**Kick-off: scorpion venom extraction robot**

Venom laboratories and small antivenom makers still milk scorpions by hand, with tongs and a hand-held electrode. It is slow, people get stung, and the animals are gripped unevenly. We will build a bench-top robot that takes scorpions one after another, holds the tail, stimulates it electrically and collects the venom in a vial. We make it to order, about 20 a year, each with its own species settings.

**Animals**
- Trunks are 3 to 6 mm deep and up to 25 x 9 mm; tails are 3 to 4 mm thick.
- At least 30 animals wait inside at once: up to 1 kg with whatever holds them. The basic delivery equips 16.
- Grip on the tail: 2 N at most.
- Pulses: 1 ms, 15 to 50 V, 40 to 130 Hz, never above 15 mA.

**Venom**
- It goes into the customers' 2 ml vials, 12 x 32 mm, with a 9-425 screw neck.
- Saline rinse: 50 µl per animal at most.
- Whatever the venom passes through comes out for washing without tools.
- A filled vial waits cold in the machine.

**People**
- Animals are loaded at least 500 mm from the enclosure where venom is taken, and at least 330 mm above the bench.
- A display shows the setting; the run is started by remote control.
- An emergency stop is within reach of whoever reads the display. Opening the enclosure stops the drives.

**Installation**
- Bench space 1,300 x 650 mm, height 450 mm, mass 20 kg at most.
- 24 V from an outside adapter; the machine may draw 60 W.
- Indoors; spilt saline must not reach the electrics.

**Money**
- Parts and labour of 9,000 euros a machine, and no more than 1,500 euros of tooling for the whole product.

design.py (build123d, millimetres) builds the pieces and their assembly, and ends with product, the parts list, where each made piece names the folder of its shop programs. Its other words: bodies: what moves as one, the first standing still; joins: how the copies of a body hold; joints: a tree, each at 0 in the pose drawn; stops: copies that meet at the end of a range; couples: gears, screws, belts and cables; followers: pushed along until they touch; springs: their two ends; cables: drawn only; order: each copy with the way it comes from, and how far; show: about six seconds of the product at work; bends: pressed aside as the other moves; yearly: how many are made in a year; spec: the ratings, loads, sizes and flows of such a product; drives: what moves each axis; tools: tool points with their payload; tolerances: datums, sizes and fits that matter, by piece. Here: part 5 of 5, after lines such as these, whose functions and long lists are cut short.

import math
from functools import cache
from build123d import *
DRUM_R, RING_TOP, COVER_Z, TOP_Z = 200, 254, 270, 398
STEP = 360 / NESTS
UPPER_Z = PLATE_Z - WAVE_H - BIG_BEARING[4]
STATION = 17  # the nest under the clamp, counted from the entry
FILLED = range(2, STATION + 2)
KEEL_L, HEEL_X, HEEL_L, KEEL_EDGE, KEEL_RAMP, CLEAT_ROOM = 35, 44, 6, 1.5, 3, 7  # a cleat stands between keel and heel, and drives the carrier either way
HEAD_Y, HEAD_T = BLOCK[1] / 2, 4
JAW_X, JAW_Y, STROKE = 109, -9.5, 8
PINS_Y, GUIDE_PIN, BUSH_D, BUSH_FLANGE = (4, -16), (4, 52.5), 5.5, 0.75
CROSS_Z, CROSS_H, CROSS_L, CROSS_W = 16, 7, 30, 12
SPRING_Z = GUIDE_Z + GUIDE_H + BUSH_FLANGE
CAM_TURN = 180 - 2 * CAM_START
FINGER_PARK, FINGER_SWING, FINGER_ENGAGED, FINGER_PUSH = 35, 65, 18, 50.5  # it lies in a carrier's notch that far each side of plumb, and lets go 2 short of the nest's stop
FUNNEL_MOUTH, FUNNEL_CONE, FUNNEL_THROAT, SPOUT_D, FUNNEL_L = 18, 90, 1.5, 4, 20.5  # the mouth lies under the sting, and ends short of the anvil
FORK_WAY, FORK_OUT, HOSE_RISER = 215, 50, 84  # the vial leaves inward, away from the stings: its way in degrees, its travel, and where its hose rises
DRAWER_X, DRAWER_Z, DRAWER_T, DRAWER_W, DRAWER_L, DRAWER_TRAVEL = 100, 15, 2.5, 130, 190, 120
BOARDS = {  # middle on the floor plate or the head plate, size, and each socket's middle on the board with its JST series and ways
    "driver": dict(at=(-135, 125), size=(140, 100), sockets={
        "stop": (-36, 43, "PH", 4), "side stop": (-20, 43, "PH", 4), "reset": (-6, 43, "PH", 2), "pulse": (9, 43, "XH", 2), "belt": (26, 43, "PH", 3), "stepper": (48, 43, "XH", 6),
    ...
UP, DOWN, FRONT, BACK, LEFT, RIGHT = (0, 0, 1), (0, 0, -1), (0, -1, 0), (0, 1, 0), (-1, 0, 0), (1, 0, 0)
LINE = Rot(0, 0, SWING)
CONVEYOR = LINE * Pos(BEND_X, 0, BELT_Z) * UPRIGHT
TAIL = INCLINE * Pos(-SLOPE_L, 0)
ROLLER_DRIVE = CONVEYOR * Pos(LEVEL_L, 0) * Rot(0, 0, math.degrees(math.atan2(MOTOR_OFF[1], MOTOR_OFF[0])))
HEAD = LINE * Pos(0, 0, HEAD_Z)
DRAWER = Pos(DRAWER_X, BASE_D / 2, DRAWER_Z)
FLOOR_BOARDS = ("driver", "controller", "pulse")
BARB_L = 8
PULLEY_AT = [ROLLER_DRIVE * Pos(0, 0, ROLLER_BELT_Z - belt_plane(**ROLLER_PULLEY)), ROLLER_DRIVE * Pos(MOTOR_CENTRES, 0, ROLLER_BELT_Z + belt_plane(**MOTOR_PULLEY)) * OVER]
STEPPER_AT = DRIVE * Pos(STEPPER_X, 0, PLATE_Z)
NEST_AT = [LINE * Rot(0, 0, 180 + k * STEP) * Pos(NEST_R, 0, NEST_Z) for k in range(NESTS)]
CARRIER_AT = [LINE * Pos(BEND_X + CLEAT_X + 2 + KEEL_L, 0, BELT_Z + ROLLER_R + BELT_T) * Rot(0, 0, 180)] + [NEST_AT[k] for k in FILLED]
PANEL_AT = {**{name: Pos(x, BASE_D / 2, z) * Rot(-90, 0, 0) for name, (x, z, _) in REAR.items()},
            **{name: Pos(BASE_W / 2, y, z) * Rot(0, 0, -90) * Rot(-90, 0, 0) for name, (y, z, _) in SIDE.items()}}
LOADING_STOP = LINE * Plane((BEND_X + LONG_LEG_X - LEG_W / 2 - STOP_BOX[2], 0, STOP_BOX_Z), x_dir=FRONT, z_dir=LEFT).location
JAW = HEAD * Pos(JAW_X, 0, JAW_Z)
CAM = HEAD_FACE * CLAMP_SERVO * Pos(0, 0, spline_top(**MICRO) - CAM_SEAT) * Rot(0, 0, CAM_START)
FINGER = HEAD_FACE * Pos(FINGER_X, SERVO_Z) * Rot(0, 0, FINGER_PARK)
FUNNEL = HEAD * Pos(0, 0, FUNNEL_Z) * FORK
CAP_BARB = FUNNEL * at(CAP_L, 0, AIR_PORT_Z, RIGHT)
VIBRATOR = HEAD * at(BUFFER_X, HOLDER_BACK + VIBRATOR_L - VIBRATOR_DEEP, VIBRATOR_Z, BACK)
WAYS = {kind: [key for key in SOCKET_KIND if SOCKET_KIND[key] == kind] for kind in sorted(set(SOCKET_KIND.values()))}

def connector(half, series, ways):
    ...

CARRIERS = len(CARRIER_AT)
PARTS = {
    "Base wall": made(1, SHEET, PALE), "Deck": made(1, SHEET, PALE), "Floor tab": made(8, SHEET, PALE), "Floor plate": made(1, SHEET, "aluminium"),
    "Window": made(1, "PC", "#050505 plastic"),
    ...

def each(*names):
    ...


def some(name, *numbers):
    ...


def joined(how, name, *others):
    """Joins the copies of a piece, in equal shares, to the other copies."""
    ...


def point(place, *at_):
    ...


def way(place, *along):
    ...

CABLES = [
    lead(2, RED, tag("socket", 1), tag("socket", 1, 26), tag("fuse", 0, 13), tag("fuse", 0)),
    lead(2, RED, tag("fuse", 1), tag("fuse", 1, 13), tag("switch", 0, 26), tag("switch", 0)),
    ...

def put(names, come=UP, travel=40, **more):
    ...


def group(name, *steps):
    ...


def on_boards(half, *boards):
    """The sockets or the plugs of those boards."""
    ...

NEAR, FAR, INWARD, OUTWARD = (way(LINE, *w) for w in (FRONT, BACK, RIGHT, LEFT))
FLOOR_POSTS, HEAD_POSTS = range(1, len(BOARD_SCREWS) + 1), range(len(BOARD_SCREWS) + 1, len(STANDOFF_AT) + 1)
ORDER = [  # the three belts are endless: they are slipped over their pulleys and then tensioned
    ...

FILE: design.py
    group("clamp", put("Guide block"), put(some("Guide bush", 1, 2)), put(some("Guide bush", 3, 4), DOWN), put("Saline nozzle"), put(["@upper jaw"], DOWN, 50), put("Return spring"), put(["@crosshead"]), put("Crosshead screw", INWARD)),
    group("lower jaw", put("Lower jaw"), put("Lower electrode"), put(some("Solder tag", 1), FAR), put("Lower electrode screw", FAR)),
    group("holder", put("Funnel holder"), put(each("Vibrator", "Vibrator rotor"), FAR), put("Vibrator screw", OUTWARD), put(["@lower jaw"]), put("Lower jaw screw", DOWN),
          *[put([*some("Buffer plate", 2 * k - 1, 2 * k), f"Buffer rubber-{k}"], FAR) for k in (1, 2, 3)]),
    group("bottle", put("Saline bottle"), put(some("Bottle clip", 1))), group("dosing pump", put("Dosing pump"), put(some("Bottle clip", 2))),
    group("head board", put("Head board"), put(on_boards("Socket", "head"), FAR)),
    group("head", put("Head plate"), put(some("Board standoff", *HEAD_POSTS), NEAR), put(["@head board"], FAR), put(some("Board screw", *HEAD_POSTS), FAR),
          put(["@holder"], NEAR), put("Buffer nut", FAR), put(["@clamp"], NEAR), put(some("Head plate screw", 5, 6), FAR),
          put(each("Clamp servo", "Clamp servo output")), put("Clamp servo screw", NEAR), put("Clamp cam", NEAR), put("Cam screw", NEAR),
          put(each("Finger servo", "Finger servo horn")), put("Finger servo screw", NEAR), put(each("Short spacer", "Long spacer"), NEAR),
          put("Carrier sensor", NEAR), put(each("Entry sensor screw", "Carrier sensor screw"), NEAR), put("Transfer finger", NEAR), put("Horn screw", NEAR),
          put("Cover reed switch", NEAR), put("Cover reed screw", NEAR), put(["@bottle"], NEAR), put(["@dosing pump"], NEAR), put("Bottle clip screw", NEAR)),

    group("head block", put("Head block"), put("Head dowel", FAR)), put(["@head block"]), put(some("Column screw", 2, 3), OUTWARD, 20), {"put": each("Head lead tie"), "in_place": "tied"},
    {"put": ["@head"], "path": [way(LINE, 0, HEAD_T + 1, 0), [0, 0, 160]]}, put(some("Head plate screw", 1, 2, 3, 4), FAR), put(on_boards("Plug", "head"), FAR),
    put("Seating spring", INWARD), put("Seating spring screw", INWARD), put("Wetting pen", UP, 60),
    *[group(f"{name} board", put(f"{name.title()} board"), put(on_boards("Socket", name) + each("Supply header") * (name == "driver"))) for name in FLOOR_BOARDS],
    group("floor", put("Floor plate"), put(some("Board standoff", *FLOOR_POSTS), DOWN), put("Drawer stop nut"), put("Rubber foot", DOWN), put("Rubber foot screw", DOWN),
          *[put([f"@{name} board"]) for name in FLOOR_BOARDS], put(some("Board screw", *FLOOR_POSTS)),
          put(each("Suction sensor", "Air valve", "Suction pump")), put(each("Air part screw")[4:], UP, 80),
          put("Drawer runner"), put("Runner screw"), put(on_boards("Plug", *FLOOR_BOARDS) + each("Supply plug"))),
    put(["@floor"], DOWN, 90), put("Floor screw", DOWN),
    group("full vial", put("Vial lid"), put(some("Vial seal", 2), DOWN), put(some("Venom vial", 2), DOWN)),
    group("drawer", put("Drawer"), put("Latch magnet", BACK), put("Knob screw", FRONT), put("Drawer knob", BACK), put("Foam pad"), put("Foam jacket"), put("Cold block"), put(["@full vial"]),
          put(each("Liquid trap", "Air filter")), put(each("Air part screw")[:4], UP, 80)),
    put(["@drawer"], BACK, 200), put("Drawer stop screw", DOWN, 20),
    {"put": each("Drip tray"), "path": [[0, 0, 3.5], way(LINE, -82, -65, 0), [0, 0, 220]]},  # tray and vial go in and out by hand, with only the cover off
    group("funnel", put("Funnel"), put("Funnel ring", DOWN)),
    group("vial", put("Vial cap"), put("Hose barb", way(CAP_BARB, *UP)), put("Vial handle"), put("Handle screw"), put(some("Vial seal", 1), DOWN), put(some("Venom vial", 1), DOWN), put(["@funnel"])),
    {"put": ["@vial"], "path": [way(FUNNEL, FORK_OUT, 0, 0), [0, 0, 200]]},
    put("Gap strip", UP, 160), put("Entry jamb"), put("Jamb screw"),
    group("cover", put("Cover band"), put("Cover lid"), put(each("Cover seat", "Cover magnet"), DOWN, 140)), put(["@cover"], UP, 140),
]


def hinge(name, place, axis=UP, **more):
    return {"name": name, "type": "hinge", "on": "frame", "moves": name, "at": point(place, 0, 0, 0), "axis": way(place, *axis), **more}


def slide(name, place, axis, travel, **more):
    return {**hinge(name, place, axis), "type": "slide", "range": [0, travel], **more}


def belted(follows, drive, wheel, driver, belt):
    return {"follows": follows, "drive": drive, "between": [wheel, driver], "belt": belt}


def carrier_set(k):
    return [f"{name}-{k}" for name in ("Carrier", "Carrier lid", "Lid pin", "Body pad", "Tail pad")] + some("Keeper", 2 * k - 1, 2 * k)


LOADED = range(3, CARRIERS + 1)
product = {
    "name": "Scorpion venom extraction robot",
    "yearly": 20,
    "pieces": {name: entry if "bought" in entry else {"folder": name.lower().replace(" ", "_"), **entry} for name, (_, entry) in PARTS.items()},
    "bodies": {
        "frame": ["Base wall-1"],
        "belt": ["Drive roller-1", *some("Roller bearing inner ring", 1, 2), "Roller pulley-1", *each("Roller pulley screw")],
        "belt motor": each("Belt motor shaft", "Motor pulley", "Motor pulley screw"),
        "bend roller": ["Bend roller-1", *some("Roller bearing inner ring", 3, 4)],
        "tail roller": ["Tail roller-1", *some("Roller bearing outer ring", 5, 6)],
        "carousel": [*each("Spindle", "Spindle bearing inner ring", "Bearing spacer", "Spindle nut", "Carousel pulley", "Carousel pulley screw", "Home pin", "V-ring seal", "Carousel hub", "Hub screw",
                           "Hub dowel", "Spider", "Spider screw", "Pillar", "Pillar screw", "Nest ring", "Nest ring screw", "Nest magnet"),
                     *[copy for k in LOADED for copy in carrier_set(k)]],
        "carrier": carrier_set(2),
        "stepper": each("Stepper shaft", "Stepper pulley", "Stepper pulley screw"),
        "clamp": each("Clamp servo output", "Clamp cam", "Cam screw"),
        "jaw": each("Upper jaw", "Upper electrode", "Upper electrode screw", "Guide pin", "Crosshead", "Crosshead screw", "Tappet", "Tappet nut") + some("Solder tag", 2),
        "vibrator": each("Vibrator rotor"),
        "transfer": each("Finger servo horn", "Transfer finger", "Horn screw") + some("Short spacer", 3, 4),
        "drawer": [*each("Drawer", "Latch magnet", "Drawer knob", "Knob screw", "Foam pad", "Foam jacket", "Cold block", "Vial lid", "Liquid trap", "Air filter"),
                   "Venom vial-2", "Vial seal-2", *each("Air part screw")[:4]],
        "cover": each("Cover band", "Cover lid", "Cover seat", "Cover magnet"),
        "stop button": some("Stop button head", 1), "side stop button": some("Stop button head", 2), "loading stop button": each("Loading stop head"), "reset button": each("Reset button plunger"), "power switch": each("Power rocker")},
    "joins": [
        *joined("weld", "Deck", "Base wall-1"), *joined("weld", "Floor tab", "Base wall-1"), *joined("weld", "Screen pillar", "Base wall-1"),
        *joined("weld", "Ring rim", "Ring band-1"), *joined("weld", "Ring lug", "Ring band-1"), *joined("weld", "Cover lid", "Cover band-1"),
        *joined("press", "Tab nut", *each("Floor tab")), *joined("press", "Lug nut", "Deck-1"), *joined("press", "Drawer stop nut", "Floor plate-1"),
        *joined("press", "Board standoff", *["Floor plate-1"] * len(FLOOR_BOARDS), "Head plate-1"),
        *joined("snap", "Grommet", "Deck-1"), *joined("snap", "Power switch", "Base wall-1"), *joined("glue", "Window", "Base wall-1"), *joined("glue", "Remote receiver", "Window-1"),
        *[[socket, f"{name.title()} board-1", "solder"] for name in BOARDS for socket in on_boards("Socket", name)],
        *joined("solder", "Supply header", "Driver board-1"), *joined("press", "Supply plug", "Supply header-1"),
        *[join for kind in WAYS for join in joined("press", connector("Plug", *kind), *each(connector("Socket", *kind)))],
        *joined("glue", "Wall magnet", "Base wall-1"), *joined("glue", "Latch magnet", "Drawer-1"), *joined("press", "Entry magnet", "Entry guide-1"),
        *joined("glue", "Foam pad", "Drawer-1"), *joined("glue", "Foam jacket", "Foam pad-1"), *joined("press", "Cold block", "Foam jacket-1"),
        ["Venom vial-2", "Cold block-1", "rests"], *joined("rests", "Drip tray", "Deck-1"), *joined("press", "Head dowel", "Head block-1"), *joined("glue", "Saline nozzle", "Guide block-1"),
        *joined("glue", "Gap strip", "Ring rim-1"), *joined("glue", "Post magnet", *each("Cover post")), *joined("glue", "Cover seat", "Cover lid-1"), *joined("glue", "Cover magnet", "Cover lid-1"),
        *joined("glue", "Bearing cap", "Near rail-1"),
        *joined("press", "Roller bearing inner ring", "Drive roller-1", "Bend roller-1", "Tail axle-1")[:4],  # the rings that turn are pressed; those that stand are sliding fits
        *joined("press", "Roller bearing outer ring", "Tail roller-1")[4:], *joined("press", "Spindle bearing inner ring", "Spindle-1"),
        *joined("press", "Home pin", "Carousel pulley-1"), *joined("press", "V-ring seal", "Spindle-1"), *joined("press", "Hub dowel", "Carousel hub-1"),
        *joined("glue", "Nest magnet", "Nest ring-1"), *joined("glue", "Keeper", *each("Carrier")), *joined("snap", "Carrier lid", *each("Carrier")), *joined("glue", "Lid pin", *each("Carrier")),
        *joined("glue", "Body pad", *each("Carrier lid")), *joined("glue", "Tail pad", *each("Carrier lid")),
        ["Carrier-1", "Cleated belt-1", "rests"],
        *[[copy, "Nest ring-1", "rests"] for copy in some("Carrier", *LOADED)],  # the nest's two potted magnets also hold each by its keepers
        *joined("press", "Guide bush", "Guide block-1"), *joined("press", "Guide pin", "Upper jaw-1"), *joined("press", "Clamp cam", "Clamp servo output-1"),
        *joined("clamp", "Saline bottle", "Bottle clip-1"), *joined("clamp", "Dosing pump", "Bottle clip-2"), *joined("snap", "Vial cap", "Funnel holder-1"),
        *joined("rests", "Wetting pen", "Guide block-1"), *joined("rests", "Funnel", "Vial cap-1"), *joined("press", "Funnel ring", "Vial cap-1")],
    "joints": [
        hinge("belt", ROLLER_DRIVE, DOWN), hinge("belt motor", PULLEY_AT[1]), hinge("bend roller", CONVEYOR, DOWN), hinge("tail roller", CONVEYOR * TAIL, DOWN),
        hinge("carousel", Pos(0, 0, UPPER_Z)), hinge("stepper", STEPPER_AT),
        hinge("clamp", CAM, range=[0, round(CAM_TURN, 1)]), slide("jaw", JAW, DOWN, STROKE),
        hinge("vibrator", VIBRATOR), hinge("transfer", FINGER, DOWN, range=[0, FINGER_SWING]),
        slide("carrier", CARRIER_AT[1], RIGHT, FINGER_PUSH, on="carousel", after={"carousel": -FILLED[0] * STEP}, lifts_off=True, comes_out=True),
        slide("drawer", DRAWER, BACK, DRAWER_TRAVEL, holds_by=["Latch magnet-1", "Wall magnet-1"]), slide("cover", Pos(0, 0, TOP_Z), UP, 200, loose=True),  # the cover sticks to the magnets of its posts
        *[slide(f"{name} button", PANEL_AT[name], DOWN, 5) for name in ("stop", "side stop")], slide("loading stop button", LOADING_STOP, DOWN, 5), slide("reset button", PANEL_AT["reset"], DOWN, 1.5), hinge("power switch", PANEL_AT["switch"], LEFT, range=[0, 20])],
    "stops": [{"joint": "drawer", "at": 0, "between": ["Drawer-1", "Base wall-1"]}, {"joint": "drawer", "at": DRAWER_TRAVEL, "between": ["Drawer-1", "Drawer stop screw-1"]}],
    "couples": [
        belted("belt motor", "belt", "Motor pulley-1", "Roller pulley-1", "Roller drive belt-1"),
        belted("bend roller", "belt", "Bend roller-1", "Drive roller-1", "Cleated belt-1"), belted("tail roller", "belt", "Tail roller-1", "Drive roller-1", "Cleated belt-1"),
        belted("stepper", "carousel", "Stepper pulley-1", "Carousel pulley-1", "Carousel belt-1")],
    "followers": [{"joint": "jaw", "between": ["Tappet-1", "Clamp cam-1"], "toward": -1}],
    "bends": [["Seating spring-1", "Carrier-2"]],  # and so does every other carrier on its way into the clamp
    "springs": [{"copy": f"Return spring-{k + 1}", "from": ["frame", point(HEAD, JAW_X, y, SPRING_Z)], "to": ["jaw", point(HEAD, JAW_X, y, CROSS_Z)]} for k, y in enumerate(PINS_Y)],
    "drives": [
        {"joint": "belt", "by": each("Belt motor", "Belt motor shaft"), "rated": 0.3, "peak": 0.6, "speed": 270},  # peak: the motor's stall; its driver holds it to 0.35
        {"joint": "carousel", "by": each("Stepper motor", "Stepper shaft"), "rated": 2, "peak": 2.7, "speed": 60},
        {"joint": "clamp", "by": each("Clamp servo", "Clamp servo output"), "rated": 0.06, "peak": 0.18, "speed": 300},
        {"joint": "vibrator", "by": each("Vibrator", "Vibrator rotor"), "rated": 0.0002, "peak": 0.0006, "speed": 54000},
        {"joint": "transfer", "by": each("Finger servo", "Finger servo horn"), "rated": 0.3, "peak": 0.9, "speed": 180}],
    "tools": [{"on": "Nest ring-1", "at": point(NEST_AT[STATION], KEEL_L / 2, 0, 0), "payload_kg": 1}],  # the load is spread over all the nests
    "cables": CABLES,
    "order": ORDER,
    "show": [
        {"move": {"cover": 200, "belt": 360}, "seconds": 1},
        {"move": {"carousel": -FILLED[0] * STEP}, "seconds": 0.5},
        *[{"move": {"transfer": angle, "carrier": pushed}, "seconds": seconds, "steady": True} for angle, pushed, seconds in (  # the finger alone pushes the carrier out to the belt and in again, at 60 degrees a second
            (FINGER_PARK - FINGER_ENGAGED, 0, 0.15), (FINGER_PARK + FINGER_ENGAGED, FINGER_PUSH, 0.6), (FINGER_SWING, FINGER_PUSH, 0.15),
            (FINGER_PARK + FINGER_ENGAGED, FINGER_PUSH, 0.15), (FINGER_PARK - FINGER_ENGAGED, 0, 0.6), (0, 0, 0.15))],
        {"move": {"carousel": (STATION - FILLED[0]) * STEP, "belt": 1080}, "seconds": 2},
        {"move": {"clamp": round(CAM_TURN, 1)}, "seconds": 0.5}, {"move": {"vibrator": 1440}, "seconds": 0.5, "steady": True}, {"move": {"clamp": 0}, "seconds": 0.4},
        {"move": {"cover": 0, "drawer": DRAWER_TRAVEL}, "seconds": 0.9}],
    "spec": {"grams": 17000, "volts": 24, "watts": 60,
             "flows": [{"of": "water", "bar": 0.2, "in": point(FUNNEL, 0, 0, 0), "out": point(FUNNEL, 0, 0, -FUNNEL_L - 4), "bore": FUNNEL_THROAT},  # venom in its rinse of saline, into the vial
                       {"of": "air", "bar": 0.2, "in": point(FUNNEL, 0, 0, 0), "out": point(CAP_BARB, 0, 0, BARB_L - 1), "bore": 0.8}]},
    "tolerances": {"together": [["Head plate", "Head block"]]},
}
